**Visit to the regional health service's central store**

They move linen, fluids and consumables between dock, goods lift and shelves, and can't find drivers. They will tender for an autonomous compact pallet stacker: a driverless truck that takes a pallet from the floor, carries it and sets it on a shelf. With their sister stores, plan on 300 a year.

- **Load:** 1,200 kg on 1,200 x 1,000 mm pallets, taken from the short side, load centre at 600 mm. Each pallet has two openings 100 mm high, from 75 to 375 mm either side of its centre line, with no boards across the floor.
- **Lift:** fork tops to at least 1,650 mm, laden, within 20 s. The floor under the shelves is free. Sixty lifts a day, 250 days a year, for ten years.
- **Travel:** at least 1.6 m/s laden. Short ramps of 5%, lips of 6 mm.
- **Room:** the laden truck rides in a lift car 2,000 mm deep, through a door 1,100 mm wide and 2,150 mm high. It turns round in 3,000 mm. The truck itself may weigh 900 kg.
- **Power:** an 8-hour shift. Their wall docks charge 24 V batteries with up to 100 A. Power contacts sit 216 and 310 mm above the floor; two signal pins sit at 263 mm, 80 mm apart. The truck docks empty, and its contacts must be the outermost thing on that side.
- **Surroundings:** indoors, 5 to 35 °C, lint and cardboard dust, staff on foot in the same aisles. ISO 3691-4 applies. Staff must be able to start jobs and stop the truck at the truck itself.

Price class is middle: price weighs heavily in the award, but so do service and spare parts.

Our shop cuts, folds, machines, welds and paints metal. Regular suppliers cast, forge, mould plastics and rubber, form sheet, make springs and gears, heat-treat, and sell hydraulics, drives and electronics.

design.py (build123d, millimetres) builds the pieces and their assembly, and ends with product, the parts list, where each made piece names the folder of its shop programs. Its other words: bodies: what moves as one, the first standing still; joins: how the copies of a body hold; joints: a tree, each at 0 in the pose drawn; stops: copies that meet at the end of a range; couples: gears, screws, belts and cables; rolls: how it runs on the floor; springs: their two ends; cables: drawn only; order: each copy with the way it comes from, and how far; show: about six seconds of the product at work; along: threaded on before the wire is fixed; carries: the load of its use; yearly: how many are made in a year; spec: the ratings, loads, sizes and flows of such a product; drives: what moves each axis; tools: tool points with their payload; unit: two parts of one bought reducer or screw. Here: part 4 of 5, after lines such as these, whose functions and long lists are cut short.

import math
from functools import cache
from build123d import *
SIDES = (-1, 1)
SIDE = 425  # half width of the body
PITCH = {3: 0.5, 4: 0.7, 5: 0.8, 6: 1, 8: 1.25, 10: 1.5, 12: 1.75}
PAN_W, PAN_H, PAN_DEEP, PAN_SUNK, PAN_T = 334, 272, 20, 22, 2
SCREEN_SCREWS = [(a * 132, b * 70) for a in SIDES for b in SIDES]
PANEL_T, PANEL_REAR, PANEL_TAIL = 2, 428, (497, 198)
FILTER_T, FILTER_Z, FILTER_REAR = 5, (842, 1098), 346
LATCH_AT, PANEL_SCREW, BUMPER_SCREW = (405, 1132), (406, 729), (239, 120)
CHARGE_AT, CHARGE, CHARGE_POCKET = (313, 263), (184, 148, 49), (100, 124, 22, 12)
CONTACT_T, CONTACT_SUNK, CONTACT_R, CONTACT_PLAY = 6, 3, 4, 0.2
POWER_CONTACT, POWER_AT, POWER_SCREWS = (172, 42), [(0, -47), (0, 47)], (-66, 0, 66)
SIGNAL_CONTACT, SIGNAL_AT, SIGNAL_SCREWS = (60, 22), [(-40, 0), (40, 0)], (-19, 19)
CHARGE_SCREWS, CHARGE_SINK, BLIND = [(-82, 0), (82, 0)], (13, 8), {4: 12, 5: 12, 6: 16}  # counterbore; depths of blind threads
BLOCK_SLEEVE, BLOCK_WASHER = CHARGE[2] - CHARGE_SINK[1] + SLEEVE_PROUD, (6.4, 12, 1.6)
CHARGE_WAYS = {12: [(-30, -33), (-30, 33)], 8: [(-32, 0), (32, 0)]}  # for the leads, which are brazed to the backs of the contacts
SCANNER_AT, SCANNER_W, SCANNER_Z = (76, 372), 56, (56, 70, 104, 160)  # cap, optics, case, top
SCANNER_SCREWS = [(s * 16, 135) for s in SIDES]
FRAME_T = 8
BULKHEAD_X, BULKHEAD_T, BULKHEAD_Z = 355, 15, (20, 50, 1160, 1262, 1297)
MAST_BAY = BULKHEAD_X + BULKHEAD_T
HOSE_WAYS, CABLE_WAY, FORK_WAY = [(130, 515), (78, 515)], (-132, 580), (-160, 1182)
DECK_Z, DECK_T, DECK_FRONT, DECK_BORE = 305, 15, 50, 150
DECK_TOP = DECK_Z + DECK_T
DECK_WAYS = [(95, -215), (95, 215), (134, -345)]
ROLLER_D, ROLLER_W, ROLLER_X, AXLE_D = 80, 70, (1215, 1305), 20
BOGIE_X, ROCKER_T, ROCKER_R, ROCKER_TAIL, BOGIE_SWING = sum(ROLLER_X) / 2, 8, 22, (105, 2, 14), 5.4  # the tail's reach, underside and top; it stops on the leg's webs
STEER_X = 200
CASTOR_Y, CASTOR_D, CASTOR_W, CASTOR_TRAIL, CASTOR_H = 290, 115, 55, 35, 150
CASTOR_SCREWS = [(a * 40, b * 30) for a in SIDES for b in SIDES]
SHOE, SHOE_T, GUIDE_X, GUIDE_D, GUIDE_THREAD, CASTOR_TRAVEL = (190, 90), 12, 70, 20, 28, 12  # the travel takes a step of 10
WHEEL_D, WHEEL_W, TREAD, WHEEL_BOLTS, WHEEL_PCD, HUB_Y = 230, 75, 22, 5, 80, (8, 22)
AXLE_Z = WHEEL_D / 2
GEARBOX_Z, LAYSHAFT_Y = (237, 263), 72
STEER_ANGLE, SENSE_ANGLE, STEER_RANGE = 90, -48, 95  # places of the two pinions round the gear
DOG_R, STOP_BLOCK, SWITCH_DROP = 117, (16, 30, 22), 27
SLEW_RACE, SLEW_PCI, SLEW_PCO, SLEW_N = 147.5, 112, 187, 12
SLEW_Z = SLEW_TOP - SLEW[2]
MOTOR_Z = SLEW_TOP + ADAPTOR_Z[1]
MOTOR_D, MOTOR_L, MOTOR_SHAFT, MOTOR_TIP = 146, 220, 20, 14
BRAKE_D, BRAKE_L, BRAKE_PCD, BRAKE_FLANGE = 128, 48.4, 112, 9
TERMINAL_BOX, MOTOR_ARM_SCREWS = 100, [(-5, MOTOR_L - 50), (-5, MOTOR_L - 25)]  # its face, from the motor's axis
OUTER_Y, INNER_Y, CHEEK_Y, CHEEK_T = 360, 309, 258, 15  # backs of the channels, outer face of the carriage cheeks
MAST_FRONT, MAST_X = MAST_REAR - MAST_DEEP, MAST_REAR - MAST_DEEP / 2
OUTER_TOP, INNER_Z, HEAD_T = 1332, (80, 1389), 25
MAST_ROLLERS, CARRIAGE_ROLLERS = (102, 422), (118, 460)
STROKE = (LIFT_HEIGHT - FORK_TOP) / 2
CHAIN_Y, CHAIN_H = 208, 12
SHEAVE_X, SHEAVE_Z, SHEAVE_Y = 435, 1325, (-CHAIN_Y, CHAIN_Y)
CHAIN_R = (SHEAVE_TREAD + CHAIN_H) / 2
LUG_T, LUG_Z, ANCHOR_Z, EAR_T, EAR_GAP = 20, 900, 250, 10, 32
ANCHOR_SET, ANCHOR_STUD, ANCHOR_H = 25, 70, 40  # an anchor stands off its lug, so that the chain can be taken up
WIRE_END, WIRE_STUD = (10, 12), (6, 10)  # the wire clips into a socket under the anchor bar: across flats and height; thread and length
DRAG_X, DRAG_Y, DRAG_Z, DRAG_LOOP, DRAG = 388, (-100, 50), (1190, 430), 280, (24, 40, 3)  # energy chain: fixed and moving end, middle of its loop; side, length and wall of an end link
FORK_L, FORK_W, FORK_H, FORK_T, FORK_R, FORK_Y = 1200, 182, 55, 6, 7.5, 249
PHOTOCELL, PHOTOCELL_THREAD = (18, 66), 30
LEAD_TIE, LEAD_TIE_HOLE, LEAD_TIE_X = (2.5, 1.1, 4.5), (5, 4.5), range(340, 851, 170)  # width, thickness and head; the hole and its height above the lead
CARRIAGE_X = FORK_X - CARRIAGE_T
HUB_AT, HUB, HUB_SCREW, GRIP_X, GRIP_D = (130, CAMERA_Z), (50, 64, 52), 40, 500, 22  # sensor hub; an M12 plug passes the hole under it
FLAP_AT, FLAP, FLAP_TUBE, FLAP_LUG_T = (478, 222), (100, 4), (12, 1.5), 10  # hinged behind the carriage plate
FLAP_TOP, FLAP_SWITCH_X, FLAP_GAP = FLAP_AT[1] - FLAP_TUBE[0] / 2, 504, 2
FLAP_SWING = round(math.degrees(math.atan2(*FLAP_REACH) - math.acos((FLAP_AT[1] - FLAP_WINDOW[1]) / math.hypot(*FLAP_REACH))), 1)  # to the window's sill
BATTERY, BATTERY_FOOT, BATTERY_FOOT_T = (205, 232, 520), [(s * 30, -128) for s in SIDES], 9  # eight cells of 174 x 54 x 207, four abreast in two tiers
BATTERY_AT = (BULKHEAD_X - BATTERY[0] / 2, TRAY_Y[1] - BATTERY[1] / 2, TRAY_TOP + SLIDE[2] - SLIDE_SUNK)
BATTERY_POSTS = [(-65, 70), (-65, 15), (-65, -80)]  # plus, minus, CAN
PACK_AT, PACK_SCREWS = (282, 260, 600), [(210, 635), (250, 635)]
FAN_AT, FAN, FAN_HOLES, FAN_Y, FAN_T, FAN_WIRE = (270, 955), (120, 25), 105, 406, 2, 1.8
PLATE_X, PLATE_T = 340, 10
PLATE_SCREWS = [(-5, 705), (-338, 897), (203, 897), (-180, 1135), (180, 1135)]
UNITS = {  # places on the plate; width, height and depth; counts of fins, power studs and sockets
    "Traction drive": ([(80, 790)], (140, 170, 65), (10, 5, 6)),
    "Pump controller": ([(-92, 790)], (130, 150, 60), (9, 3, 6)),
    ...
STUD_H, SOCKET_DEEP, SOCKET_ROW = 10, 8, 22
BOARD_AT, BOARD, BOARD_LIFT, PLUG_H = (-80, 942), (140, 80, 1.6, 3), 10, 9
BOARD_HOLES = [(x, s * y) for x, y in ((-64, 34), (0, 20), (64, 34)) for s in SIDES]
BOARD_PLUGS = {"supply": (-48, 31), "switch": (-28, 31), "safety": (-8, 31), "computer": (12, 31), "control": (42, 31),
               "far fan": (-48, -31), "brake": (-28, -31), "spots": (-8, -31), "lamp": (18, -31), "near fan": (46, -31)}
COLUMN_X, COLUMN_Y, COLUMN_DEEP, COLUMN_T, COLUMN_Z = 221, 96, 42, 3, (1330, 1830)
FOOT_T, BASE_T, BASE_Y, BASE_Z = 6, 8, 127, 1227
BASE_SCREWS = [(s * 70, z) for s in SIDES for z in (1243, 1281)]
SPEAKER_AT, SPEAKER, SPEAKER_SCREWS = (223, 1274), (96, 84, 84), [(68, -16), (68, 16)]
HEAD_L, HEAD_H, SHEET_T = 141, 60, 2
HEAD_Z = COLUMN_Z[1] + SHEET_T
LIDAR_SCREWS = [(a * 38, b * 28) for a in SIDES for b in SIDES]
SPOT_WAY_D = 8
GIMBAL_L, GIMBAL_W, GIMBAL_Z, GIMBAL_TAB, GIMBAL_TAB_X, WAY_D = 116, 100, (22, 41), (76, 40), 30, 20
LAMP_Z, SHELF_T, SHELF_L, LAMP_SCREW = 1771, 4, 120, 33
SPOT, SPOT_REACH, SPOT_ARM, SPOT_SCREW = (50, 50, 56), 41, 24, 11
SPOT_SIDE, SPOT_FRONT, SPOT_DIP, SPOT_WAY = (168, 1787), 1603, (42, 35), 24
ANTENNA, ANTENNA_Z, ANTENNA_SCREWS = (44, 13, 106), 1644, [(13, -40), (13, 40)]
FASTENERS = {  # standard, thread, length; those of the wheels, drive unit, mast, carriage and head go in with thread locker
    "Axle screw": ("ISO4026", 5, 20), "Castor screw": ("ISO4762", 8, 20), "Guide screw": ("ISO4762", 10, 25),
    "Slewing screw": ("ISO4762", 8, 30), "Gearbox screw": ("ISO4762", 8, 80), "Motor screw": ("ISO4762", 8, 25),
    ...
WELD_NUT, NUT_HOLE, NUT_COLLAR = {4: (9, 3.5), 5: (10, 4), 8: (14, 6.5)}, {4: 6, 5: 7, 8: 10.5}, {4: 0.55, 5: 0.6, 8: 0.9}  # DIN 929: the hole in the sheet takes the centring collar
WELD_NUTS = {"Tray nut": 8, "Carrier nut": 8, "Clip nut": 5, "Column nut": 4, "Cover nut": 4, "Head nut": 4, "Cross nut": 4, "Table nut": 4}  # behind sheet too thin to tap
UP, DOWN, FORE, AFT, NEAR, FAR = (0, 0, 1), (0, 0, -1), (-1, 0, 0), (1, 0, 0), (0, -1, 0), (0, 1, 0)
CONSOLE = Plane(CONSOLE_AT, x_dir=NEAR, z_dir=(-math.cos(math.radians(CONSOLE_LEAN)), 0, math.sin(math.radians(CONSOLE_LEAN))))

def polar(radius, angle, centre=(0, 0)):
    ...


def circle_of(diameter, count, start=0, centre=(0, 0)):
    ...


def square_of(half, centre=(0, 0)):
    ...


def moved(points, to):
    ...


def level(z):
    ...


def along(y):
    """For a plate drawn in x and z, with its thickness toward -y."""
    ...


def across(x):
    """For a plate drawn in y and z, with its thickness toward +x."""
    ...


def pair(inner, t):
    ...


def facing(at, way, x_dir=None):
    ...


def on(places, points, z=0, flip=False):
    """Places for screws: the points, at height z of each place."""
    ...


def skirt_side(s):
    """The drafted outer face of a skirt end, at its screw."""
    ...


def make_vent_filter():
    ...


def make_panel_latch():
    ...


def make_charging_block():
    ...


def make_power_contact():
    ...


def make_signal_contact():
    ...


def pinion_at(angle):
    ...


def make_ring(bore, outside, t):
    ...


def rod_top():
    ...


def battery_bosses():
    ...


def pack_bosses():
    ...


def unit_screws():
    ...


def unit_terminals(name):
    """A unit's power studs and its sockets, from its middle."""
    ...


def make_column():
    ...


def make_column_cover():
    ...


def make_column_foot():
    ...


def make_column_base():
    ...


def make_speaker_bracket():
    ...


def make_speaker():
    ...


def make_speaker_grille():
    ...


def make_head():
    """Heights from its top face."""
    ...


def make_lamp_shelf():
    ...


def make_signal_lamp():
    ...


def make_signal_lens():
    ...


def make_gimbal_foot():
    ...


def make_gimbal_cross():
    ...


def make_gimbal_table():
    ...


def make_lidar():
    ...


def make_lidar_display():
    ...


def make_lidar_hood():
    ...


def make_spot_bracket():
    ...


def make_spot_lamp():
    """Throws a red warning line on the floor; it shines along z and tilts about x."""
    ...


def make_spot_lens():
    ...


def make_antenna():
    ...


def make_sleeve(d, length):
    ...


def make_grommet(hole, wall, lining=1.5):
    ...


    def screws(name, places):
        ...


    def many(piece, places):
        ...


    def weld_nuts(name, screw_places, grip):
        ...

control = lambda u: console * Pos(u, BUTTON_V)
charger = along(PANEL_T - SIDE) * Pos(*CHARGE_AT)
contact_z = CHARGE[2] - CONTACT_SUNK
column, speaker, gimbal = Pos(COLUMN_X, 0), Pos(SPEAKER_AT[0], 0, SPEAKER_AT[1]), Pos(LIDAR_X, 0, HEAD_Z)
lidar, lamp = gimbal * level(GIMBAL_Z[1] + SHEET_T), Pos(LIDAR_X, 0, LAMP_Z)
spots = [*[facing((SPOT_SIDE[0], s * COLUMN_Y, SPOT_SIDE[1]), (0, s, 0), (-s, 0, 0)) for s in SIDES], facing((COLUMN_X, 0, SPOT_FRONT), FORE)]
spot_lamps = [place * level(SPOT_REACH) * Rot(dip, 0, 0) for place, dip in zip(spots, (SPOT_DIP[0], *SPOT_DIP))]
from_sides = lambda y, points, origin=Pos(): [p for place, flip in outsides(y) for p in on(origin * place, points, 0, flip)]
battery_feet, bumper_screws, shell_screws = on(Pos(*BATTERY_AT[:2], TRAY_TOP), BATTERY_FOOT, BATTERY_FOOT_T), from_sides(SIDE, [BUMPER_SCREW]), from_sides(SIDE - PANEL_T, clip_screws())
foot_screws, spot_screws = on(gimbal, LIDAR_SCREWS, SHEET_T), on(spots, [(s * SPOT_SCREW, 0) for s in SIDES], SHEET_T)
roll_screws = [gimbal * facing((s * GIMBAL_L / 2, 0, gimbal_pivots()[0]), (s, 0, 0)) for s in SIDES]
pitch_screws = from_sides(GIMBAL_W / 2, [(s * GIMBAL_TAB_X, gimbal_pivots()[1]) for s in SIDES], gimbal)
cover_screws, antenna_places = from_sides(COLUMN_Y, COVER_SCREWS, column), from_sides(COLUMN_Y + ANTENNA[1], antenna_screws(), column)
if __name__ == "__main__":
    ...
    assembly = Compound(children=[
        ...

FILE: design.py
        *many(make_vent_filter(), pair(SIDE - PANEL_T - FILTER_T, FILTER_T)),  # Vent filter
        *many(make_panel_latch(), from_sides(SIDE, [LATCH_AT])),  # Panel latch
        *screws("Panel screw", from_sides(SIDE, [PANEL_SCREW])),  # Panel screw
        *screws("Bumper screw", bumper_screws),  # Bumper screw
        charger * make_charging_block(),  # Charging block-1
        *many(make_power_contact(), on(charger, POWER_AT, contact_z)),  # Power contact
        *many(make_signal_contact(), on(charger, SIGNAL_AT, contact_z)),  # Signal contact
        *screws("Power screw", on(on(charger, POWER_AT), [(x, 0) for x in POWER_SCREWS], contact_z + CONTACT_T)),  # Power screw
        *screws("Signal screw", on(on(charger, SIGNAL_AT), [(x, 0) for x in SIGNAL_SCREWS], contact_z + CONTACT_T)),  # Signal screw
        *many(make_sleeve(6, BLOCK_SLEEVE), on(charger, CHARGE_SCREWS)),  # Block sleeve
        *many(make_ring(*BLOCK_WASHER), on(charger, CHARGE_SCREWS, BLOCK_SLEEVE)),  # Block washer
        *screws("Block screw", on(charger, CHARGE_SCREWS, BLOCK_SLEEVE + BLOCK_WASHER[2])),  # Block screw

        column * make_column(),  # Column-1
        column * make_column_cover(),  # Column cover-1
        *many(make_column_foot(), pair(COLUMN_Y, FOOT_T)),  # Column foot
        across(BULKHEAD_X - BASE_T) * make_column_base(),  # Column base-1
        *screws("Column screw", on(across(MAST_BAY), BASE_SCREWS)),  # Column screw
        speaker * make_speaker_bracket(),  # Speaker bracket-1
        speaker * make_speaker(),  # Speaker-1
        speaker * make_speaker_grille(),  # Speaker grille-1
        *screws("Speaker screw", from_sides(SPEAKER[0] / 2 + 1, SPEAKER_SCREWS, speaker)),  # Speaker screw
        column * level(HEAD_Z) * make_head(),  # Head-1
        column * level(LAMP_Z) * make_lamp_shelf(),  # Lamp shelf-1
        lamp * make_signal_lamp(),  # Signal lamp-1
        lamp * make_signal_lens(),  # Signal lens-1
        *screws("Lamp screw", on(lamp, [(0, s * LAMP_SCREW) for s in SIDES], -5, True)),  # Lamp screw
        gimbal * make_gimbal_foot(),  # Gimbal foot-1
        gimbal * make_gimbal_cross(),  # Gimbal cross-1
        gimbal * make_gimbal_table(),  # Gimbal table-1
        lidar * make_lidar(),  # Lidar-1
        lidar * make_lidar_display(),  # Lidar display-1
        lidar * make_lidar_hood(),  # Lidar hood-1
        *screws("Lidar screw", on(lidar, LIDAR_SCREWS, -SHEET_T, True)),  # Lidar screw
        *screws("Gimbal foot screw", foot_screws),  # Gimbal foot screw
        *screws("Roll screw", roll_screws),  # Roll screw
        *screws("Pitch screw", pitch_screws),  # Pitch screw
        *screws("Cover screw", cover_screws),  # Cover screw
        gimbal * level(-SHEET_T) * make_grommet(WAY_D, 2 * SHEET_T),  # Lidar grommet-1
        *many(make_grommet(SPOT_WAY_D, COLUMN_T), on(spots, [(0, SPOT_WAY)], -COLUMN_T)),  # Spot grommet
        *many(make_spot_bracket(), spots),  # Spot bracket
        *screws("Spot bracket screw", spot_screws),  # Spot bracket screw
        *many(make_spot_lamp(), spot_lamps),  # Spot lamp
        *many(make_spot_lens(), spot_lamps),  # Spot lens
        *screws("Spot screw", [place * facing((s * (SPOT[0] / 2 + SHEET_T), 0, SPOT_REACH), (s, 0, 0)) for place in spots for s in SIDES]),  # Spot screw
        *many(make_antenna(), [column * along(s * (COLUMN_Y + ANTENNA[1] / 2)) * Pos(0, ANTENNA_Z) for s in SIDES]),  # Antenna
        *screws("Antenna screw", antenna_places),  # Antenna screw
        *weld_nuts("Column nut", antenna_places, ANTENNA[1] + COLUMN_T) + weld_nuts("Column nut", spot_screws[4:], SHEET_T + COLUMN_T),  # Column nut
        *weld_nuts("Cover nut", cover_screws, COLUMN_T + SHEET_T),  # Cover nut
        *weld_nuts("Head nut", spot_screws[:4] + foot_screws, 2 * SHEET_T),  # Head nut
        *weld_nuts("Cross nut", roll_screws, 2 * SHEET_T),  # Cross nut
        *weld_nuts("Table nut", pitch_screws, 2 * SHEET_T),  # Table nut
    ])


# The product

BLACK, PURPLE, YELLOW, ZINC = "#262628 paint", "#483c9c paint", "#f2b90f plastic", "zinc steel"
S235, S355, C45, DC01 = "mild steel S235", "structural steel S355", "steel C45", "steel DC01"
MADE = [
    (S355, BLACK, ["Bulkhead", "Deck", "Floor plate", "Mast foot", "Mast gusset", "Near outer channel", "Far outer channel", "Inner channel", "Mast web", "Chain lug", "Crosshead", "Rod pad", "Mast tie", "Sheave ear",
                   "Carriage plate", "Backrest", "Carriage cheek", "Anchor bar", "Fork rib", "Heel plate", "Castor shoe", "Leg bar", "Leg web", "Leg toe", "Guide tube", "Steering stop", "Mast flag", "Top flag", "Mast collar"]),
    (S355, PURPLE, ["Near side frame", "Far side frame", "Rocker"]),
    (S235, BLACK, ["Apron", "Skirt lug", "Castor guard", "Battery tray", "Mast stay", "Switch rail", "Flap lug", "Flap tube", "Pallet flap", "Scanner hanger", "Bumper carrier", "Corner guard",
                   "Near console arm", "Far console arm", "Column", "Column foot", "Column base", "Speaker bracket", "Lamp shelf", "Stop bracket", "Cable lug", "Cable arm", "Lead arm", "Motor arm"]),
    (S355, "#38383a paint", ["Fork blade"]),
    (S235, ZINC, ["Shell clip"]),
    (DC01, BLACK, ["Console pan", "Gear guard", "Fan bracket", "Column cover", "Head", "Gimbal foot", "Gimbal cross", "Gimbal table", "Spot bracket"]),
    (DC01, PURPLE, ["Near panel", "Far panel"]),
    (C45, "blackened steel", ["Load axle", "Bogie pin", "Castor guide", "Sheave", "Sheave pin", "Ring gear", "Steering pinion"]),
    ("spring steel", "blackened steel", ["Castor spring", "Flap spring"]),
    ("aluminium 6061-T6", "aluminium", ["Motor adaptor", "Electrical plate"]),
    ("aluminium 6061-T6", BLACK, ["Fork nose"]),
    ("acetal (POM)", "black plastic", ["Charging block", "Encoder pinion", "Slide strip"]),
    ("brass C260", "#f0b020 brass", ["Power contact", "Signal contact"]),
    ("ABS", PURPLE, ["Shell", "Skirt"]),
    ("ABS", "#bcbcbe paint", ["Fascia"]),
    ("foam", "black foam", ["Vent filter"]),
    ("FR4", "green plastic", ["Output board"]),
]


def female(d, points, start, end, plane=Plane.XY, pitch=None):
    ends = lambda x, y: [tuple(plane.from_local_coords((x, y, z))) for z in (start, end)]
    return [{"male": False, "d": d, "pitch": pitch or PITCH[d], "from": ends(*p)[0], "to": ends(*p)[1]} for p in points]


def male(d, start, end, pitch=None):
    return [{"male": True, "d": d, "pitch": pitch or PITCH[d], "from": (0, 0, start), "to": (0, 0, end)}]


def sold(name, *parts):
    """The pieces of one bought unit: name, material, finish, grams and threads of each."""
    return {piece: {"bought": name, "material": material, "finish": finish, "grams": grams, **({"threads": threads[0]} if threads else {})} for piece, material, finish, grams, *threads in parts}


def control_unit(piece, name, grams, finish="aluminium"):
    return sold(name, (piece, "aluminium", finish, grams))


def control(piece, name, finish):
    return sold(name, (piece, "PC", finish, 30, male(22, 0, -18, 1.5)))


PIECES = {
    **{name: {"folder": name.lower().replace(" ", "_"), "material": material, "finish": finish} for material, finish, names in MADE for name in names},
    **{name: {"bought": f"{standard} M{d}x{length}", "finish": "blackened steel"} for name, (standard, d, length) in FASTENERS.items()},
    "Anchor nut": {"bought": "ISO4032 M12"}, "Guard nut": {"bought": "ISO4032 M6"}, "Block washer": {"bought": "ISO7089 M6"}, "Rod washer": {"bought": "ISO7089 M12"},
    **{name: sold(f"hexagon weld nut M{d}, DIN 929, plain steel", (name, S235, BLACK, d * d // 10, female(d, [(0, 0)], WELD_NUT[d][1], -NUT_COLLAR[d])))[name] for name, d in WELD_NUTS.items()},
    **{f"{use} bearing {ring} ring": {"bought": f"BEARING {size}"} for use, size in (("Roller", 6204), ("Sheave", 6205)) for ring in ("outer", "inner")},
    # The shims are picked at assembly, to leave 0.2 to 0.5 of end play between the plates
    **sold("shim ring 20 x 28 x 1, steel, DIN 988", ("Roller shim", "steel", "steel", 2)),
    **sold("shim ring 25 x 35 x 1, steel, DIN 988", ("Sheave shim", "steel", "steel", 4)),
    **sold("circlip for a 25 mm shaft, DIN 471", ("Circlip", "spring steel", "blackened spring steel", 2)),
    **sold("large washer ISO7093 M10, 30 x 2.5, zinc steel", ("Guide washer", "steel", ZINC, 12)),
    **sold("round spacer M6 x 5, bore 6.4, outside 12, aluminium", ("Plate spacer", "aluminium", "aluminium", 1)),
    **sold("round spacer M8 x 14, bore 8.4, outside 24, steel", ("Ram spacer", "steel", ZINC, 43)),
    **sold("large washer ISO7093 M8, 24 x 2, zinc steel", ("Ram washer", "steel", ZINC, 6)),
    **sold("half of a two-piece rubber mount 24 x 7, neck 16, with a bonded steel sleeve for M8", ("Ram cushion", "rubber NBR on steel", "black rubber", 7)),
    **sold("polyurethane washer 12.5 x 24 x 4, 90 Shore A", ("Rod cushion", "polyurethane", "black rubber", 2)),
    **sold("dry plain bush, steel lined with PTFE, bore 15, outside 17, 8 long", ("Bogie bush", "steel", "steel", 3)),
    **sold("dry plain bush with flange, steel lined with PTFE, bore 20, outside 23, 21.5 long", ("Guide bush", "steel", "steel", 20)),
    **sold("weld stud M6 x 20, ISO 13918 PT, steel 4.8, copper plated", ("Weld stud", S235, "copper plated steel", 4, male(6, 2, 20))),
    **sold("plain weld pin 6 x 25, ISO 13918 UT, steel 4.8, copper plated", ("Panel pin", S235, "copper plated steel", 6)),
    **sold("cushioned cable clamp 22 x 15 for M6, DIN 3016", ("Lead clip", "steel", ZINC, 16)),
    **sold("end link of an energy chain 24 x 24, radius 75, whose links open", ("End link", "PA6-GF30", "black plastic", 10)),
    **sold("brass hexagon pillar M3, 10 high, with stud", ("Standoff", "brass", "brass", 2, male(3, -0.75, -6) + female(3, [(0, 0)], BOARD_LIFT, BOARD_LIFT - 6))),
    **sold("polyurethane load roller 80 x 70 on a steel core, seats 47, 550 kg", ("Load roller", "polyurethane on steel", YELLOW, 1150)),
    **sold("heavy swivel castor, tapped plate 100 x 85, 115 x 55 polyurethane, 450 kg", ("Castor plate", "steel", ZINC, 850, female(8, CASTOR_SCREWS, CASTOR_H, CASTOR_H - 10)),
           ("Castor fork", "steel", "blackened steel", 1100), ("Castor wheel", "polyurethane on cast iron", YELLOW, 1700)),
    **sold("crossed roller bearing RU148G 90 x 210 x 25, both rings drilled through, static 76.8 kN", ("Slewing outer ring", "bearing steel", "ground steel", 2900), ("Slewing inner ring", "bearing steel", "ground steel", 2000)),
    **sold("helical and bevel gearbox 20:1 for an upright drive unit, 400 N m, wheel load 10 kN", ("Gearbox case", "cast iron", "dark grey paint", 13000, female(8, circle_of(SLEW_PCI, SLEW_N), GEARBOX_Z[1], GEARBOX_Z[1] - 12)),
           ("Wheel shaft", "steel", "steel", 2500, female(12, circle_of(WHEEL_PCD, WHEEL_BOLTS), *HUB_Y)), ("Taper cup", "bearing steel", "ground steel", 90), ("Taper cone", "bearing steel", "ground steel", 140),
           ("Shaft seal", "rubber NBR", "black rubber", 12), ("Layshaft", "steel", "steel", 1100), ("Motor pinion", "steel", "steel", 70)),
    **sold("polyurethane drive wheel 230 x 75, five bolts on 80, 1200 kg", ("Drive rim", "cast iron", "dark grey paint", 5200), ("Drive tyre", "polyurethane", YELLOW, 1300)),
    **sold("servo traction motor 24 V 1.5 kW, 3320 rpm, 4.3 N m, 13 N m peak", ("Motor case", "aluminium", "black paint", 3400, female(6, circle_of(BRAKE_PCD, 3, 90), MOTOR_L, MOTOR_L - 16) + female(5, MOTOR_ARM_SCREWS, -TERMINAL_BOX, 10 - TERMINAL_BOX, Plane.YZ)),
           ("Motor stator", "electrical steel and copper", "copper", 7800), ("Motor rotor", "steel", "steel", 4500)),
    **sold("spring-applied brake 16 N m, 24 V 30 W, bore 20, 128 x 48.4, with steel friction flange", ("Brake flange", "steel", "ground steel", 810),
           ("Brake body", "steel", ZINC, 2350, female(4, circle_of(68, 2), BRAKE_L, BRAKE_L - 10)), ("Brake disc", "steel with linings", "black linings", 255)),
    **sold("two-channel safety shaft-end encoder 1024 lines, two outputs, 24 V", ("Motor encoder", "aluminium", "black plastic", 150)),
    **sold("servo gear motor 24 V 200 W, planetary 50:1, 60 rpm, 27 N m, keyed shaft 16", ("Steering motor", "steel", "black paint", 3300), ("Steering shaft", "steel", "steel", 160)),
    **sold("multi-turn absolute safety encoder 58, CANopen and SSI, 24 V, shaft 10", ("Steering encoder", "aluminium", "aluminium", 330), ("Encoder shaft", "stainless steel", "steel", 45)),
    **sold("inductive limit switch M12 x 1, 24 V, 4 mm", ("Steering switch", "brass", "nickel", 30, male(12, 0, SWITCH_DROP, 1))),
    **sold("inductive switch M12 x 1, 24 V, 4 mm", ("Flap switch", "brass", "nickel", 30, male(12, ANCHOR_Z - FLAP_TOP - FLAP_GAP, 55, 1))),
    **sold("two-channel inductive safety switch 26 x 40 x 35, 24 V, 8 mm", ("Mast switch", "PBT", "black plastic", 70)),
    **sold("diffuse photocell M18 x 1, 24 V", ("Fork photocell", "brass", "nickel", 60, male(18, 6, PHOTOCELL[1], 1))),
    **sold("single-acting hydraulic lift cylinder 40/28 x 880, spigot foot, nitrided ball-ended rod, barrel lug, hose-burst valve, rod-side breather, 180 bar", ("Ram barrel", "steel", "black paint", 7000), ("Ram rod", "steel", "blackened steel", 5100, female(12, [(0, 0)], rod_top(), rod_top() - 26))),
    **sold("hydraulic power pack 24 V 2.2 kW, 9 l/min, 140 bar, with relief, holding and proportional lowering valves", ("Power pack", "steel and aluminium", "black paint", 13500, female(10, pack_bosses(), BULKHEAD_X - PACK_AT[0], BULKHEAD_X - PACK_AT[0] - 20, Plane.YZ)),
           ("Oil tank", "HDPE", "white plastic", 4200)),
    **sold("combined mast bearing 70.5 x 32, weld-in stub, adjustable side-thrust roller, 45 kN", ("Guide stub", S355, "steel", 340), ("Guide roller", "bearing steel", "ground steel", 680)),
    **sold("leaf chain anchor M12 for LH0844, 10.9", ("Chain anchor", "steel", ZINC, 190, male(12, 0, -ANCHOR_STUD))),
    **sold("two-channel safety draw-wire encoder 2 m, SSI, 24 V", ("Height encoder", "aluminium", "aluminium", 450)),
    **sold("quick-release wire end M6 x 10, for the nipple of a draw wire", ("Wire end", "stainless steel", "steel", 10, male(WIRE_STUD[0], 0, WIRE_STUD[1]))),
    **sold("depth camera, Ethernet, 24 V 5 W", ("Depth camera", "aluminium", "black plastic", 180)),
    **sold("Ethernet sensor hub with M12 sockets, 24 V 2 W", ("Sensor hub", "PA66", "black plastic", 220)),
    **sold("lithium iron phosphate battery 24 V 200 Ah with protection, thermistors, CAN and plug-in terminals", ("Battery", "steel case", "#2f5f8f paint", 58000, female(8, battery_bosses(), BATTERY[0] / 2, BATTERY[0] / 2 - 16, Plane.YZ))),
    **control_unit("Traction drive", "servo traction drive 24 V, 250 A peak, safe torque off", 1900),
    **control_unit("Pump controller", "pump motor controller 24 V 200 A, safe torque off", 1400),
    **control_unit("Steering drive", "servo drive 24 V, 30 A peak, safe torque off", 600),

    **control_unit("Contactor", "DC contactor 24 V 350 A with auxiliary contact", 650, "black plastic"),
    **control_unit("Main fuse", "MEGA fuse holder with 300 A fuse", 150, "black plastic"),
    **control_unit("Charge fuse", "MEGA fuse holder with 125 A fuse", 150, "black plastic"),
    **control_unit("Precharge unit", "precharge and key relay unit 24 V, resistor 10 ohm 50 W, with a 5 A fuse for the drives' logic", 220, "black plastic"),
    **control_unit("Logic fuse", "MIDI fuse holder with 20 A fuse", 120, "black plastic"),
    **control_unit("Steering fuse", "MIDI fuse holder with 30 A fuse", 120, "black plastic"),
    **control_unit("Converter", "isolated converter 24 V to 24 V 300 W with enable input", 700),
    **control_unit("Computer", "fanless navigation computer 24 V 40 W with Wi-Fi client", 1500, "dark grey paint"),
    **control_unit("Safety controller", "two-channel safety controller with motion monitor and Ethernet, 24 V 10 W", 650, YELLOW),
    **control_unit("Ethernet switch", "Ethernet switch, six ports, 24 V 4 W", 350, "blue paint"),
    **sold("axial fan 120 x 120 x 25, 24 V 3 W, with M4 inserts", ("Fan", "PBT", "black plastic", 160, female(4, square_of(FAN_HOLES / 2), 0, -FAN[1]))),
    **sold("wire finger guard, 120 square", ("Fan guard", "steel", "chrome", 40)),
    **sold("touch screen 10.1 inch, 24 V 10 W", ("Screen", "ABS", "#2c2c2e plastic", 900, female(4, SCREEN_SCREWS, 0, 7.5)), ("Screen glass", "glass", "#141416 glass", 75)),
    **control("Key switch", "22 mm key switch, on and off", "black plastic"),
    **control("Selector", "22 mm selector, automatic or manual", "black plastic"),
    **control("White button", "22 mm push button, white", "white plastic"),
    **control("Blue button", "22 mm push button, blue", "#12a5dc plastic"),
    **control("Yellow button", "22 mm push button, yellow", "yellow plastic"),
    **control("Pilot lamp", "22 mm LED pilot lamp 24 V 0.4 W", "white plastic"),
    **control("Console stop button", "22 mm twist-release stop button, head 30, 2 NC", "red plastic"),
    **control("Side stop button", "22 mm twist-release stop button, head 40, 2 NC", "red plastic"),
    **sold("bezel ring for 22 mm controls", ("Bezel", "PA66", "black plastic", 3)),
    **sold("yellow collar 56 for a 22 mm stop button", ("Stop collar", "PA6", "yellow plastic", 6)),
    **sold("ring nut M22 x 1.5", ("Ring nut", "PA66", "grey plastic", 2, female(22, [(0, 0)], -PAN_T, -PAN_T - 6, pitch=1.5))),
    **sold("steel sleeve for M8, outside 12, 5.2 long", ("Skirt sleeve", "steel", ZINC, 2)),
    **sold("steel sleeve for M10, outside 14, 5.2 long", ("Large skirt sleeve", "steel", ZINC, 2)),
    **sold("steel sleeve for M6, outside 9, 41.2 long", ("Block sleeve", "steel", ZINC, 10)),
    **sold("rubber grommet for a 20 hole in 4 of sheet", ("Lidar grommet", "rubber EPDM", "black rubber", 2)),
    **sold("rubber grommet for an 8 hole in 3 of sheet", ("Spot grommet", "rubber EPDM", "black rubber", 1)),
    **sold("rubber grommet for a 36 hole in 15 of plate", ("Cable grommet", "rubber NBR", "black rubber", 5)),
    **sold("split rubber cord grip for two cables of 4, in a 22 hole in 20 of plate", ("Cable grip", "rubber EPDM", "black rubber", 8)),
    **sold("cable tie 140 x 2.5, cut off after fitting", ("Lead tie", "PA66", "black plastic", 0.4)),
    **sold("safety laser scanner 270 degrees, 24 V 4 W", ("Scanner", "aluminium", "black plastic", 260, female(5, SCANNER_SCREWS, -SCANNER_W / 2, 10 - SCANNER_W / 2, Plane.YZ)), ("Scanner cap", "PC", "#1a9bd0 plastic", 30)),
    **sold("safety touch edge 24 x 25, two channels, bent to length", ("Touch edge", "rubber EPDM", "black rubber", 520)),
    **sold("captive panel fastener M8 with oval grip", ("Panel latch", "zinc", "black plastic", 18, male(8, 0, -PANEL_T - FRAME_T))),
    **sold("voice alarm speaker 24 V 10 W", ("Speaker", "ABS", "black plastic", 420, [t for s in SIDES for t in female(5, SPEAKER_SCREWS, s * (SPEAKER[0] / 2 - 2), s * (SPEAKER[0] / 2 - 12), Plane.XZ)]), ("Speaker grille", "ABS", "#a8a8aa plastic", 50)),
    **sold("three-colour LED signal lamp 24 V 3 W", ("Signal lamp", "PC", "white plastic", 90), ("Signal lens", "PC", "#14b428 plastic", 20)),
    **sold("navigation lidar 360 degrees, Ethernet, 24 V 10 W", ("Lidar", "aluminium", "white paint", 520, female(4, LIDAR_SCREWS, 0, 9)), ("Lidar display", "PC", "dark grey plastic", 5), ("Lidar hood", "PC", "black plastic", 130)),
    **sold("red floor warning lamp, LED 24 V 6 W", ("Spot lamp", "aluminium", "black paint", 170, [t for s in SIDES for t in female(4, [(0, 0)], s * SPOT[0] / 2, s * (SPOT[0] / 2 - 8), Plane.YZ)]), ("Spot lens", "PC", "#f0383c plastic", 5)),
    **sold("flat Wi-Fi antenna 2.4 and 5.8 GHz", ("Antenna", "ABS", "black plastic", 60)),
}
for name, finish in (("Power screw", "#f0b020 brass"), ("Signal screw", "#f0b020 brass"), ("Block screw", ZINC)):
    PIECES[name]["finish"] = finish
for name in ("Circlip", "Lead tie"):
    PIECES[name]["flexible"] = True


def c(name, *numbers):
    """Copies of a piece by their numbers; the first, if none is given."""
    return [f"{name}-{n}" for n in numbers or (1,)]


def every(name, count):
    return c(name, *range(1, count + 1))


def one(*names):
    return [f"{name}-1" for name in names]


def two(name, k):
    """The k-th pair of copies."""
    return c(name, 2 * k - 1, 2 * k)


def four(name, k):
    return two(name, 2 * k - 1) + two(name, 2 * k)


def join(how, firsts, seconds):
    """Joins copies in step; a single one is joined to each of the others."""
    count = max(len(firsts), len(seconds))
    return [[firsts[k * len(firsts) // count], seconds[k * len(seconds) // count], how] for k in range(count)]


def put(copies, way, travel):
    return {"put": copies, "from": tuple(way), "travel": travel}


def aside(name, first, *steps):
    return {"group": name, "steps": [{"put": first}, *steps]}


def from_both_sides(name, count, travel):
    return [put(every(name, count)[:count // 2], NEAR, travel), put(every(name, count)[count // 2:], FAR, travel)]


def hinge(name, carrier, at, axis, **more):
    return {"name": name, "type": "hinge", "on": carrier, "moves": name, "at": at, "axis": axis, **more}


HANDS = list(zip((1, 2), SIDES, ("near", "far")))
FRAMES, OUTER_CHANNELS = one("Near side frame", "Far side frame"), one("Near outer channel", "Far outer channel")
ROLLERS = [(x, s * FORK_Y, ROLLER_D / 2) for s in SIDES for x in ROLLER_X]
GUIDES = [(body, (MAST_X, s * y, z)) for body, y, heights in (("inner mast", INNER_Y, MAST_ROLLERS), ("carriage", CHEEK_Y, CARRIAGE_ROLLERS)) for s in SIDES for z in heights]
OUTWARD = tuple(CONSOLE.z_dir)
INWARD = tuple(-CONSOLE.z_dir)
CONSOLE_HEADS = [*one("Key switch", "Selector", "White button", "Yellow button", "Pilot lamp", "Console stop button"), *every("Blue button", 2)]

BODIES = {
    "chassis": one("Bulkhead"),
    "steering": [*one("Slewing inner ring", "Ring gear", "Steering dog", "Gearbox case", "Shaft seal", "Motor adaptor", "Motor case", "Motor stator", "Brake flange", "Brake body", "Motor encoder", "Motor arm", "Lead clip", "Lead clip screw"),
                 *every("Taper cup", 2), *every("Gearbox screw", SLEW_N), *every("Motor screw", 4), *every("Brake screw", 3), *every("Encoder screw", 2), *every("Motor arm screw", 2)],
    "traction": [*one("Wheel shaft", "Drive rim", "Drive tyre"), *every("Taper cone", 2), *every("Wheel bolt", WHEEL_BOLTS)],
    "layshaft": one("Layshaft"),
    "rotor": one("Motor rotor", "Motor pinion", "Brake disc"),
    "steering pinion": one("Steering shaft", "Steering pinion", "Pinion screw"),
    "encoder pinion": one("Encoder shaft", "Encoder pinion") + c("Pinion screw", 2),
    "inner mast": [*every("Inner channel", 2), *one("Crosshead", "Mast tie", "Mast flag", "Top flag"), *every("Rod pad", 2), *every("Ram rod", 2), *every("Rod cushion", 2), *every("Rod washer", 2), *every("Rod screw", 2),
                   *every("Sheave ear", 4), *every("Sheave pin", 2), *every("Sheave bearing inner ring", 4), *every("Sheave shim", 4), *every("Circlip", 4), *four("Guide stub", 1)],
    "carriage": [*one("Carriage plate", "Backrest", "Anchor bar", "Depth camera", "Sensor hub", "Flap switch"), *every("Carriage cheek", 2), *every("Fork blade", 2), *every("Fork rib", 4), *every("Heel plate", 4),
                 *every("Fork nose", 2), *every("Nose screw", 8), *every("Fork photocell", 2), *every("Carriage screw", 4), *every("Flap lug", 2), *every("Flap pivot", 2), *four("Guide stub", 2),
                 *c("Chain anchor", 3, 4), *c("Anchor nut", 3, 4, 7, 8, 11, 12), *one("Cable grip", "Cable arm", "Spring peg", "Wire end"), *every("Lead tie", 2 * len(LEAD_TIE_X)), *c("End link", 2), *two("End link screw", 2), *every("Cable arm screw", 2)],
    "pallet flap": one("Flap tube", "Pallet flap", "Flap peg"),
    **{f"{hand} bogie": two("Rocker", k) + two("Bogie bush", k) + two("Load axle", k) + four("Roller bearing inner ring", k) + four("Roller shim", k) for k, _, hand in HANDS},
    **{f"load roller {k}": c("Load roller", k) + two("Roller bearing outer ring", k) for k in range(1, 5)},
    **{f"sheave {k}": c("Sheave", k) + two("Sheave bearing outer ring", k) for k in (1, 2)},
    **{f"guide roller {k}": c("Guide roller", k) for k in range(1, 9)},
    **{f"{hand} castor spring": c("Castor plate", k) + c("Castor shoe", k) + four("Castor screw", k) + two("Castor guide", k) + two("Guide washer", k) + two("Guide screw", k) + two("Guide screw", k + 2) for k, _, hand in HANDS},
    **{f"{hand} castor swivel": c("Castor fork", k) for k, _, hand in HANDS},
    **{f"{hand} castor wheel": c("Castor wheel", k) for k, _, hand in HANDS},
}

JOINTS = [
    hinge("steering", "chassis", (STEER_X, 0, SLEW_Z), UP, range=[-STEER_RANGE, STEER_RANGE]),
    hinge("traction", "steering", (STEER_X, 0, AXLE_Z), FAR),
    hinge("layshaft", "steering", (STEER_X, LAYSHAFT_Y, GEARBOX_Z[0]), UP),
    hinge("rotor", "steering", (STEER_X, 0, MOTOR_Z), UP),
    hinge("steering pinion", "chassis", (*pinion_at(STEER_ANGLE), DECK_TOP), UP),
    hinge("encoder pinion", "chassis", (*pinion_at(SENSE_ANGLE), DECK_TOP), UP),
    {"name": "inner mast", "type": "slide", "on": "chassis", "moves": "inner mast", "at": (MAST_X, 0, INNER_Z[0]), "axis": UP, "range": [0, STROKE]},
    {"name": "carriage", "type": "slide", "on": "inner mast", "moves": "carriage", "at": (MAST_X, 0, ANCHOR_Z), "axis": UP, "range": [0, STROKE]},
    hinge("pallet flap", "carriage", (FLAP_AT[0], 0, FLAP_AT[1]), FAR, range=[0, FLAP_SWING]),
    *[hinge(f"{hand} bogie", "chassis", (BOGIE_X, s * FORK_Y, ROLLER_D / 2), FAR, range=[-BOGIE_SWING, BOGIE_SWING], holds_by="load") for _, s, hand in HANDS],  # a level floor holds it level: it swings over a step
    *[hinge(f"load roller {k}", "near bogie" if at[1] < 0 else "far bogie", at, FAR) for k, at in enumerate(ROLLERS, 1)],
    *[hinge(f"sheave {k}", "inner mast", (SHEAVE_X, y, SHEAVE_Z), FAR) for k, y in enumerate(SHEAVE_Y, 1)],
    *[hinge(f"guide roller {k}", body, at, FAR) for k, (body, at) in enumerate(GUIDES, 1)],
    *[{"name": f"{hand} castor spring", "type": "slide", "on": "chassis", "moves": f"{hand} castor spring", "at": (STEER_X, s * CASTOR_Y, DECK_Z), "axis": UP, "range": [0, CASTOR_TRAVEL]} for _, s, hand in HANDS],
    *[hinge(f"{hand} castor swivel", f"{hand} castor spring", (STEER_X, s * CASTOR_Y, CASTOR_H), UP) for _, s, hand in HANDS],
    *[hinge(f"{hand} castor wheel", f"{hand} castor swivel", (STEER_X - CASTOR_TRAIL, s * CASTOR_Y, CASTOR_D / 2), FAR) for _, s, hand in HANDS],
]

JOINS = [  # welds are MAG fillets, but the forks' roots are bevelled and welded through; the studs are welded by capacitor discharge, the nuts on their projections
    *join("weld", every("Leg bar", 4) + one("Deck", "Floor plate") + FRAMES + every("Mast foot", 2) + every("Mast web", 2) + every("Mast stay", 2) + every("Chain lug", 2) + one("Cable lug", "Lead arm"), one("Bulkhead")),
    *join("weld", every("Leg bar", 4) * 2, every("Leg web", 4)), *join("weld", every("Leg web", 4), one("Bulkhead")), *join("weld", every("Leg bar", 4), every("Leg toe", 2)),
    *join("weld", c("Leg bar", 2, 3), one("Floor plate")), *join("weld", c("Leg bar", 1, 4), every("Mast foot", 2)),
    *join("weld", c("Leg bar", 1, 4), every("Mast gusset", 2)), *join("weld", every("Mast foot", 2), every("Mast gusset", 2)), *join("weld", OUTER_CHANNELS, every("Mast gusset", 2)),  # fillets of 8 on the legs
    *join("weld", OUTER_CHANNELS, every("Mast foot", 2)), *join("weld", OUTER_CHANNELS, every("Mast web", 2)), *join("weld", OUTER_CHANNELS, every("Mast stay", 2)),
    *join("weld", OUTER_CHANNELS, every("Mast collar", 2)), *join("weld", every("Mast stay", 2), every("Mast collar", 2)),
    *join("weld", FRAMES + one("Apron", "Battery tray") + every("Skirt lug", 2) + every("Guide tube", 4) + every("Steering stop", 2), one("Deck")), *join("weld", FRAMES, every("Castor guard", 2)), *join("weld", FRAMES, every("Mast foot", 2)),
    *join("weld", every("Inner channel", 2) + every("Rod pad", 2) + every("Sheave ear", 4), one("Crosshead")), *join("weld", every("Inner channel", 2), one("Mast tie")), *join("weld", one("Mast flag", "Top flag"), every("Inner channel", 2)),
    *join("weld", every("Guide stub", 8), every("Inner channel", 2) + every("Carriage cheek", 2)),
    *join("weld", one("Backrest", "Anchor bar") + every("Carriage cheek", 2) + every("Fork rib", 4) + every("Fork blade", 2) + every("Heel plate", 4), one("Carriage plate")),
    *join("weld", every("Carriage cheek", 2), one("Backrest")), *join("weld", every("Carriage cheek", 2) + every("Flap lug", 2), one("Anchor bar")),
    *join("weld", every("Fork rib", 4), every("Fork blade", 2)), *join("weld", every("Fork rib", 4), every("Heel plate", 4)), *join("weld", one("Flap tube"), one("Pallet flap")),
    *join("weld", one("Near console arm", "Far console arm"), one("Console pan")), *join("weld", every("Weld stud", 4), every("Corner guard", 2)), *join("weld", every("Panel pin", 2), one("Far panel")),
    *join("weld", every("Column foot", 2) + one("Head", "Lamp shelf"), one("Column")), *join("weld", every("Column foot", 2) + one("Speaker bracket"), one("Column base")),
    *[row for nut, count, sheets in (("Tray nut", 2, one("Battery tray")), ("Carrier nut", 2, one("Bumper carrier")), ("Clip nut", 6, every("Shell clip", 6)), ("Column nut", 6, one("Column")),
                                     ("Cover nut", 4, one("Column cover")), ("Head nut", 8, one("Head")), ("Cross nut", 2, one("Gimbal cross")), ("Table nut", 4, one("Gimbal table")))
      for row in join("weld", every(nut, count), sheets)],
    *join("press", every("Roller bearing outer ring", 8), every("Load roller", 4)), *join("press", every("Sheave bearing outer ring", 4), every("Sheave", 2)),
    *join("press", every("Bogie bush", 4), every("Rocker", 4)), *[row for k, _, _ in HANDS for axle in two("Load axle", k) for row in join("press", [axle], two("Rocker", k))],
    *join("press", every("Guide bush", 8), every("Guide tube", 4) * 2),
    *join("glue", every("Shell clip", 6) + one("Fascia"), one("Shell")), *join("glue", one("Touch edge"), one("Bumper carrier")),
    *join("glue", every("Vent filter", 2), one("Near panel", "Far panel")), *join("tie", every("Lead tie", 2 * len(LEAD_TIE_X)), c("Fork rib", 2, 3)),
    *join("glue", one("Drive tyre"), one("Drive rim")),  # the wheel's maker casts the tyre onto the primed rim
]


def bearing_steps(wheel, use, k, way):
    """A roller or sheave with its two bearings and shims, built aside."""
    steps = []
    for n, side in zip((2 * k - 1, 2 * k), (NEAR, FAR)):
        steps += [put(c(f"{use} bearing outer ring", n) + c(f"{use} bearing inner ring", n), side, 30), put(c(f"{use} shim", n), side, 10)]
    return [aside(f"{use} {k}", c(wheel, k), *steps), put([f"@{use} {k}"], way, 120)]


def bogie_steps(k, hand):
    """A bogie is pressed together aside, and goes into its leg tail first."""
    first, second = 2 * k - 1, 2 * k
    rollers = [step for n in (first, second) for step in bearing_steps("Load roller", "Roller", n, FAR)]
    return [aside(f"{hand} bogie", c("Rocker", first), put(c("Bogie bush", first), FAR, 15), put(two("Load axle", k), FAR, 20), *rollers,
                  aside(f"{hand} rocker", c("Rocker", second), put(c("Bogie bush", second), FAR, 15)), put([f"@{hand} rocker"], FAR, 20)),
            {"put": [f"@{hand} bogie"], "path": [(12, 0, 0), (0, 0, 120)]}, put(c("Bogie pin", first), NEAR, 25), put(c("Bogie pin", second), FAR, 25)]


def lift_to(stroke):
    """The mast at a stroke, with the sheaves turned by their chains."""
    return {"inner mast": stroke, **{f"sheave {k}": -round(math.degrees(stroke / CHAIN_R)) for k in (1, 2)}}


def with_nuts(sheet, way, travel, *nuts):
    """A sheet piece takes its weld nuts aside, then goes in."""
    return [aside(f"{sheet} with nuts", [sheet], *nuts), put([f"@{sheet} with nuts"], way, travel)]


def from_inside(nuts, travel=12):
    return [put(nuts[:len(nuts) // 2], FAR, travel), put(nuts[len(nuts) // 2:], NEAR, travel)]


def guide_steps(name, first):
    return [put(c(name, first, first + 1), NEAR, 45), put(c(name, first + 2, first + 3), FAR, 45)]


def spot_steps(k, way, axis):
    return [put(c("Spot grommet", k), way, 15), put(c("Spot bracket", k), way, 30), put(two("Spot bracket screw", k), way, 50), put(c("Spot lamp", k) + c("Spot lens", k), way, 60),
            put(c("Spot screw", 2 * k - 1), -Vector(axis), 15), put(c("Spot screw", 2 * k), axis, 15)]


CHASSIS_ORDER = [
    {"put": one("Bulkhead")}, put(every("Leg bar", 4), AFT, 50), put(two("Leg web", 1), UP, 30), put(two("Leg web", 2), DOWN, 30), put(every("Leg toe", 2), AFT, 40),
    *from_both_sides("Mast gusset", 2, 30), put(one("Floor plate") + every("Mast foot", 2), UP, 40),
    put(OUTER_CHANNELS, AFT, 120), *from_both_sides("Mast web", 2, 70), *from_both_sides("Mast stay", 2, 130), *from_both_sides("Mast collar", 2, 30),
    put(every("Chain lug", 2) + one("Cable lug"), AFT, 30), put(one("Lead arm"), FORE, 30),
    put(one("Deck"), FORE, 30), put(one("Apron"), FORE, 30), put(every("Guide tube", 4), UP, 160), put(every("Skirt lug", 2) + every("Steering stop", 2), DOWN, 30),
    *with_nuts("Battery tray-1", UP, 40, put(every("Tray nut", 2), DOWN, 40)),
    put(FRAMES[:1], NEAR, 30), put(FRAMES[1:], FAR, 30), put(every("Castor guard", 2), FORE, 120),
    *[step for k, _, hand in HANDS for step in bogie_steps(k, hand)], put(every("Axle screw", 4), UP, 40),
    *[step for k, _, hand in HANDS for step in (aside(f"{hand} guard", c("Corner guard", k), put(two("Weld stud", k), AFT, 20)), put([f"@{hand} guard"], FORE, 200))], put(every("Guard nut", 4), AFT, 20),
    put(four("Guide bush", 1), DOWN, 25), put(four("Guide bush", 2), UP, 55), put(c("Cable grommet", 1, 2, 3), UP, 25), put(c("Cable grommet", 4, 5, 6, 7), AFT, 25),
    put(every("Slide strip", 2), UP, 20), put(every("Strip screw", 4), UP, 20),
]
DRIVE_ORDER = [
    put(one("Slewing outer ring", "Slewing inner ring"), DOWN, 60), put(every("Slewing screw", SLEW_N), DOWN, 45),
    aside("ring gear", one("Ring gear"), put(one("Steering dog"), UP, 20)), put(["@ring gear"], DOWN, 60),
    put(one("Steering motor", "Steering shaft"), UP, 80), put(one("Steering encoder", "Encoder shaft"), UP, 70), put(four("Steering screw", 1), UP, 30), {"put": four("Steering screw", 2), "path": [(0, 0, 90), (0, 30, 0)]},
    put(one("Steering pinion", "Encoder pinion"), DOWN, 60), {"put": c("Pinion screw", 1), "path": [(0, 40, 0), (0, 0, -300)]}, put(c("Pinion screw", 2), (*polar(1, SENSE_ANGLE - 30), 0), 20),
    aside("gearbox", one("Gearbox case", "Wheel shaft", "Shaft seal", "Layshaft", "Motor pinion") + every("Taper cup", 2) + every("Taper cone", 2),
          put(one("Drive rim", "Drive tyre"), NEAR, 130), put(every("Wheel bolt", WHEEL_BOLTS), NEAR, 60)), put(["@gearbox"], DOWN, 300),
    put(one("Motor adaptor"), UP, 40), put(every("Gearbox screw", SLEW_N), UP, 100), put(one("Motor case", "Motor stator", "Motor rotor"), UP, 110), put(every("Motor screw", 4), UP, 30),
    put(one("Brake flange", "Brake body", "Brake disc"), UP, 70), put(every("Brake screw", 3), UP, 80), put(one("Motor encoder"), UP, 20), put(every("Encoder screw", 2), UP, 20),
    put(every("Steering switch", 2), UP, 45), put(one("Gear guard"), DOWN, 320), put(every("Gear guard screw", 4), DOWN, 60),
    *[step for k, _, hand in HANDS for step in (
        aside(f"{hand} castor", c("Castor plate", k) + c("Castor fork", k) + c("Castor wheel", k), put(c("Castor shoe", k), UP, 20), put(four("Castor screw", k), UP, 30),
              put(two("Castor guide", k), UP, 20), put(two("Guide screw", k), DOWN, 27), put(two("Castor spring", k), UP, 170)),
        put([f"@{hand} castor"], DOWN, 330))],
    put(every("Guide washer", 4), UP, 45), put(four("Guide screw", 2), UP, 45),
]
MAST_ORDER = [
    put(one("Height encoder"), UP, 30), put(every("Wire screw", 2), UP, 25),
    put(one("End link"), NEAR, 20), put(two("End link screw", 1), NEAR, 35),
    *[step for k, _, hand in HANDS for step in (aside(f"{hand} ram", c("Ram barrel", k) + c("Ram rod", k), put(c("Ram cushion", 2 * k - 1), FORE, 15), put(c("Ram cushion", 2 * k), AFT, 15)), put([f"@{hand} ram"], UP, 1300))],
    put(every("Ram spacer", 2), UP, 120), put(every("Ram washer", 2), AFT, 10), put(every("Ram lug screw", 2), AFT, 60),
    put(c("Anchor nut", 9, 10), UP, 30), put(c("Chain anchor", 1, 2), UP, 80), put(c("Anchor nut", 1, 2), DOWN, 40), put(c("Anchor nut", 5, 6), DOWN, 30),
    aside("mast", one("Crosshead"), put(every("Sheave ear", 4), DOWN, 30), put(every("Rod pad", 2), DOWN, 30), put(every("Inner channel", 2), DOWN, 30), put(one("Mast tie"), FORE, 30), put(one("Mast flag"), NEAR, 20), put(one("Top flag"), FAR, 20),
          *guide_steps("Guide stub", 1), *guide_steps("Guide roller", 1),
          *[step for k, way in ((1, FAR), (2, NEAR)) for step in (*bearing_steps("Sheave", "Sheave", k, DOWN), put(c("Sheave pin", k), way, 170),
                                                                             put(c("Circlip", 2 * k - 1), NEAR, 8), put(c("Circlip", 2 * k), FAR, 8))],
          aside("carriage", one("Carriage plate"), put(one("Backrest"), UP, 30), put(every("Carriage cheek", 2), FORE, 30), put(one("Anchor bar"), FORE, 100), *guide_steps("Guide stub", 5),
                put(every("Fork rib", 4), AFT, 30), put(every("Heel plate", 4), DOWN, 100), put(every("Fork blade", 2), AFT, 1050), put(every("Flap lug", 2), DOWN, 30), *guide_steps("Guide roller", 5),
                put(every("Fork nose", 2), DOWN, 60), put(every("Nose screw", 8), UP, 25), put(every("Fork photocell", 2), AFT, 80), put(every("Lead tie", 2 * len(LEAD_TIE_X)), DOWN, 40),
                put(one("Depth camera", "Sensor hub"), FORE, 20), put(every("Carriage screw", 4), FORE, 20), put(one("Flap switch"), DOWN, 45),
                aside("flap", one("Flap tube"), put(one("Pallet flap"), DOWN, 20), put(one("Flap peg"), UP, 15), put(one("Flap spring"), UP, 15)),
                put(["@flap"], FORE, 150), *from_both_sides("Flap pivot", 2, 40), put(one("Spring peg"), UP, 40),
                put(c("Anchor nut", 11, 12), UP, 30), put(one("Cable grip", "Wire end"), DOWN, 30), put(c("Chain anchor", 3, 4), UP, 80), put(c("Anchor nut", 3, 4), DOWN, 40), put(c("Anchor nut", 7, 8), DOWN, 30)),
          put(["@carriage"], DOWN, 460),
          aside("cable arm", one("Cable arm"), put(c("End link", 2), FAR, 20), put(two("End link screw", 2), FAR, 35)), put(["@cable arm"], FORE, 30), put(every("Cable arm screw", 2), FORE, 25)),
    put(["@mast"], UP, 1400), put(every("Rod cushion", 2), UP, 30), put(every("Rod washer", 2), UP, 30), put(every("Rod screw", 2), UP, 60),
    *[step for k, s, hand in HANDS for step in (aside(f"{hand} rail", c("Switch rail", k), put(c("Mast switch", k), (0, -s, 0), 20), put(two("Switch screw", k), (0, -s, 0), 50)), put([f"@{hand} rail"], (0, s, 0), 50))],
    *from_both_sides("Rail screw", 4, 30),
]
CONTROLS_ORDER = [
    put(one("Power pack", "Oil tank"), FORE, 40), put(every("Pack screw", 2), AFT, 30),
    put(every("Plate spacer", len(PLATE_SCREWS)), FORE, 20),
    aside("controls", one("Electrical plate"), put([copy for name, (places, *_) in UNITS.items() for copy in every(name, len(places))], FORE, 20), put(every("Unit screw", len(unit_screws())), FORE, 20),
          put(every("Standoff", len(BOARD_HOLES)), FORE, 15), put(one("Output board"), FORE, 15), put(every("Board screw", len(BOARD_HOLES)), FORE, 15)),
    put(["@controls"], FORE, 320), put(every("Plate screw", len(PLATE_SCREWS)), FORE, 35),
    put(one("Motor arm"), FORE, 30), put(every("Motor arm screw", 2), FORE, 20), put(c("Lead clip", 1), NEAR, 20), put(c("Lead clip screw", 1), NEAR, 15), put(c("Lead clip", 2), FAR, 20), put(c("Lead clip screw", 2), FAR, 15),
    put(every("Fan bracket", 2), FORE, 30), put(four("Bracket screw", 1), FORE, 20),
    *[step for k, s, hand in HANDS for step in (aside(f"{hand} fan", c("Fan", k), put(c("Fan guard", k), (0, -s, 0), 10), put(four("Fan guard screw", k), (0, -s, 0), 15)), put([f"@{hand} fan"], FORE, 140))],
    *from_both_sides("Fan screw", 8, 25),
    put(one("Battery"), NEAR, 290), put(every("Battery screw", 2) + one("Battery stop screw"), AFT, 25), put(every("Battery foot screw", 2), UP, 20),
    aside("console", one("Console pan"), put(one("Near console arm", "Far console arm"), INWARD, 30), put(one("Screen", "Screen glass"), OUTWARD, 60), put(every("Screen screw", 4), INWARD, 15),
          put(every("Bezel", 8), OUTWARD, 25), put(CONSOLE_HEADS, OUTWARD, 70), put(every("Ring nut", 8), INWARD, 50)),
    put(["@console"], FORE, 300), put(every("Arm screw", 4), FORE, 15),
]
COVERS_ORDER = [
    *[step for k, s, hand in HANDS for step in (
        aside(f"{hand} scanner", c("Scanner hanger", k), put(c("Scanner", k) + c("Scanner cap", k), (-1, s, 0), 20), put(two("Scanner screw", k), (1, -s, 0), 20)), put([f"@{hand} scanner"], DOWN, 280))],
    put(every("Hanger screw", 4), UP, 30),
    aside("bumper", one("Bumper carrier"), *from_inside(every("Carrier nut", 2)), put(one("Touch edge"), UP, 110)), put(["@bumper"], DOWN, 110), put(every("Carrier screw", 2), FORE, 25),
    put(one("Skirt"), FORE, 90),
    *[step for part in ("sleeve", "screw") for step in (put(four(f"Skirt {part}", 1) + every(f"Large skirt {part}", 2), FORE, 25), *[put(c(f"Skirt {part}", 4 + k), skirt_side(s).z_dir, 20) for k, s, _ in HANDS])],
    aside("charger", one("Charging block"), put(every("Power contact", 2) + every("Signal contact", 2), NEAR, 15), put(every("Power screw", 6) + every("Signal screw", 4), NEAR, 25)),
    put(["@charger"], NEAR, 30), put(every("Block sleeve", 2), NEAR, 60), put(every("Block washer", 2), NEAR, 20), put(every("Block screw", 2), NEAR, 60),
    *[step for k, s, hand in HANDS for step in (
        aside(f"{hand} stop", c("Stop bracket", k), put(c("Stop collar", k), (0, s, 0), 20), put(c("Side stop button", k), (0, s, 0), 60), put(c("Ring nut", 8 + k), (0, -s, 0), 50)),
        put([f"@{hand} stop"], (0, s, 0), 60), put(two("Bracket screw", k + 2), (0, s, 0), 20))],
    aside("column", one("Column"), *from_inside(four("Column nut", 1)), put(c("Column nut", 5, 6), AFT, 50), put(one("Lamp shelf"), FORE, 20),
          *with_nuts("Head-1", UP, 80, *from_inside(four("Head nut", 1)), put(four("Head nut", 2), DOWN, 70)), *from_both_sides("Column foot", 2, 20),
          aside("column base", one("Column base"), put(one("Speaker bracket"), FORE, 20)), put(["@column base"], AFT, 100),
          put(one("Signal lamp", "Signal lens"), DOWN, 20), put(every("Lamp screw", 2), DOWN, 15),
          *spot_steps(1, NEAR, AFT), *spot_steps(2, FAR, FORE), *spot_steps(3, FORE, NEAR), *from_both_sides("Antenna", 2, 20), *from_both_sides("Antenna screw", 4, 25),
          put(one("Gimbal foot"), UP, 20), put(every("Gimbal foot screw", 4), UP, 25), put(one("Lidar grommet"), UP, 30),
          *with_nuts("Gimbal cross-1", UP, 30, put(c("Cross nut", 1), AFT, 12), put(c("Cross nut", 2), FORE, 12)), put(c("Roll screw", 1), FORE, 15), put(c("Roll screw", 2), AFT, 15),
          aside("lidar", one("Gimbal table"), *from_inside(every("Table nut", 4)), put(one("Lidar", "Lidar display", "Lidar hood"), UP, 20), put(every("Lidar screw", 4), DOWN, 25)), put(["@lidar"], UP, 30), *from_both_sides("Pitch screw", 4, 15),
          *with_nuts("Column cover-1", AFT, 40, *from_inside(every("Cover nut", 4))), *from_both_sides("Cover screw", 4, 15)),
    put(["@column"], FORE, 200), put(every("Column screw", 4), AFT, 25),
    # Hood, speaker and panels go on last, and come off for service with all else in place.
    aside("hood", one("Shell"), put(one("Fascia"), OUTWARD, 40),
          *[step for k in range(1, 7) for step in with_nuts(f"Shell clip-{k}", INWARD, 60, put(c("Clip nut", k), FAR if k <= 3 else NEAR, 25))]),
    {"put": ["@hood"], "path": [(-33, 0, 3), (0, 0, 19), (-500, 0, 0)]}, *from_both_sides("Shell screw", 6, 20),
    put(one("Speaker", "Speaker grille"), FORE, 100), *from_both_sides("Speaker screw", 4, 15),
    aside("near door", one("Near panel"), put(c("Vent filter", 1), FAR, 20)), put(["@near door"], NEAR, 70),
    aside("far door", one("Far panel"), put(every("Panel pin", 2), NEAR, 20), put(c("Vent filter", 2), NEAR, 20)), put(["@far door"], FAR, 70),
    *from_both_sides("Panel latch", 2, 20), *from_both_sides("Panel screw", 2, 20), *from_both_sides("Bumper screw", 2, 30),
]


def cable(d, finish, *stations):
    """A cable from corner to corner, with a bend at each. A name sets the body for the corners after it; a list is a terminal and its lead-out."""
    body, corners = "chassis", []
    for k, station in enumerate(stations):
        if isinstance(station, str):
            body = station
        else:
            points = [station] if not isinstance(station, list) else station[::-1] if k == len(stations) - 1 else station
            corners += [(body, Vector(p)) for p in points]
    legs = [b - a for (_, a), (_, b) in zip(corners, corners[1:])]
    ways = [leg.normalized() for leg in legs]
    turns = [0, *[math.tan(math.radians(a.get_angle(b)) / 2) for a, b in zip(ways, ways[1:])], 0]
    through = [[corners[0][0], tuple(corners[0][1]), tuple(ways[0])]]
    for k, (body, at) in enumerate(corners[1:-1], 1):
        reach = turns[k] * min(BEND * d, *[(legs[n].length - 1) / (turns[n] + turns[n + 1]) for n in (k - 1, k)])
        through += [[body, tuple(at - ways[k - 1] * reach), tuple(ways[k - 1])], [body, tuple(at + ways[k] * reach), tuple(ways[k])]]
    return {"d": d, "finish": finish, "through": [*through, [corners[-1][0], tuple(corners[-1][1]), tuple(ways[-1])]]}


def terminal(at, depth, x, z):
    """A point in front of the electrical plate, and the way from it out to x, then up or down to z."""
    y = -at[0]
    return [(PLATE_X - depth, y, at[1]), *[(x, y, at[1])] * bool(x), *[(x or PLATE_X - depth, y, z)] * bool(z)]


def stud(name, k, x=0, z=0, copy=0):
    return terminal(moved(unit_terminals(name)[0], UNITS[name][0][copy])[k], UNITS[name][1][2] + STUD_H + (0 if x else 5), x, z)


def socket(name, k, x, z=0, copy=0):
    return terminal(moved(unit_terminals(name)[1], UNITS[name][0][copy])[k], UNITS[name][1][2] - SOCKET_DEEP, x, z)


def safety(name, x, z=0):
    return socket("Safety controller", SAFETY_SOCKETS.index(name), x, z)


def plug(name, x, z=0):
    return terminal(moved([BOARD_PLUGS[name]], BOARD_AT)[0], BOARD_LIFT + BOARD[2] + PLUG_H, x, z)


def post(places, k, origin, top, z):
    x, y = moved(places, origin)[k]
    return [(x, y, top), (x, y, z)]


def battery_post(k, z):
    return post(BATTERY_POSTS, k, BATTERY_AT, BATTERY_AT[2] + BATTERY[2] + 14, z)


def charge_lead(d, k, y):
    x, z = moved(CHARGE_WAYS[d], CHARGE_AT)[k]
    return [(x, PANEL_T - SIDE - CHARGE[2] + CONTACT_SUNK, z), (x, y, z)]


def console_lead(u, v, depth, out, *more):
    return [tuple(CONSOLE.from_local_coords((at, v, PAN_T - PAN_SUNK - z))) for at, z in ((u, depth), (u, depth + out), *[(at, depth + out) for at in more])]


def riser(way, dx, dy, low, high):
    return [(DECK_WAYS[way][0] + dx, DECK_WAYS[way][1] + dy, z) for z in (low, high)]


def through_bulkhead(way, x0, x1):
    return [(x0, *way), (x1, *way)]


def up_the_column(y, top):
    """From behind the console through the shell's notch, over the speaker and up inside the column."""
    return [(262, y, 1160), (326, y, 1160), (326, y, 1342), (243, y, 1342), (243, y, top)]


def over_sheave(y, r):
    """The points of a chain on the top half of its sheave."""
    return [["inner mast", (x, y, z), (math.sin(math.radians(a)), 0, -math.cos(math.radians(a)))] for a in (180, 135, 90, 45, 0) for x, z in [polar(r, a, (SHEAVE_X, SHEAVE_Z))]]


def leaf_chain(y):
    fixed, moving = (SHEAVE_X - CHAIN_R, y, LUG_Z + LUG_T + ANCHOR_SET + ANCHOR_H), (SHEAVE_X + CHAIN_R, y, ANCHOR_Z + LUG_T + ANCHOR_SET + ANCHOR_H)
    return {"d": CHAIN_H, "finish": "blackened steel", "through": [["chassis", fixed, UP], *over_sheave(y, CHAIN_R), ["carriage", moving, DOWN]]}


def hanging_loop():
    """The energy chain's way: its bend rises half as far as the carriage, as the inner mast does."""
    (fixed, moving), (top, low) = DRAG_Y, [z - DRAG[1] / 2 for z in DRAG_Z]
    return [["chassis", (DRAG_X, fixed, top), DOWN], ["inner mast", (DRAG_X, fixed, DRAG_LOOP), DOWN], ["inner mast", (DRAG_X, (fixed + moving) / 2, DRAG_LOOP - (moving - fixed) / 2), FAR],
            ["inner mast", (DRAG_X, moving, DRAG_LOOP), UP], ["carriage", (DRAG_X, moving, low), UP]]


def fork_cable():
    """Lies slack in the energy chain, on a radius of 75, and is tied to both end links."""
    (fixed, moving), (top, low), (y, z), hub = DRAG_Y, DRAG_Z, FORK_WAY, (CARRIAGE_X - HUB[2] / 2, HUB_AT[0])
    feed = cable(8, IN_VIEW, socket("Ethernet switch", 0, 275, 1150), (310, 270, z), *through_bulkhead(FORK_WAY, 310, DRAG_X), (DRAG_X, y, top + 60), (DRAG_X, fixed, top + 60), (DRAG_X, fixed, top))
    tail = cable(8, IN_VIEW, "carriage", (DRAG_X, moving, low), (DRAG_X, moving, low + 60), (*hub, low + 60), (*hub, HUB_AT[1] + HUB[1] / 2))
    return {**feed, "through": feed["through"] + hanging_loop() + tail["through"]}
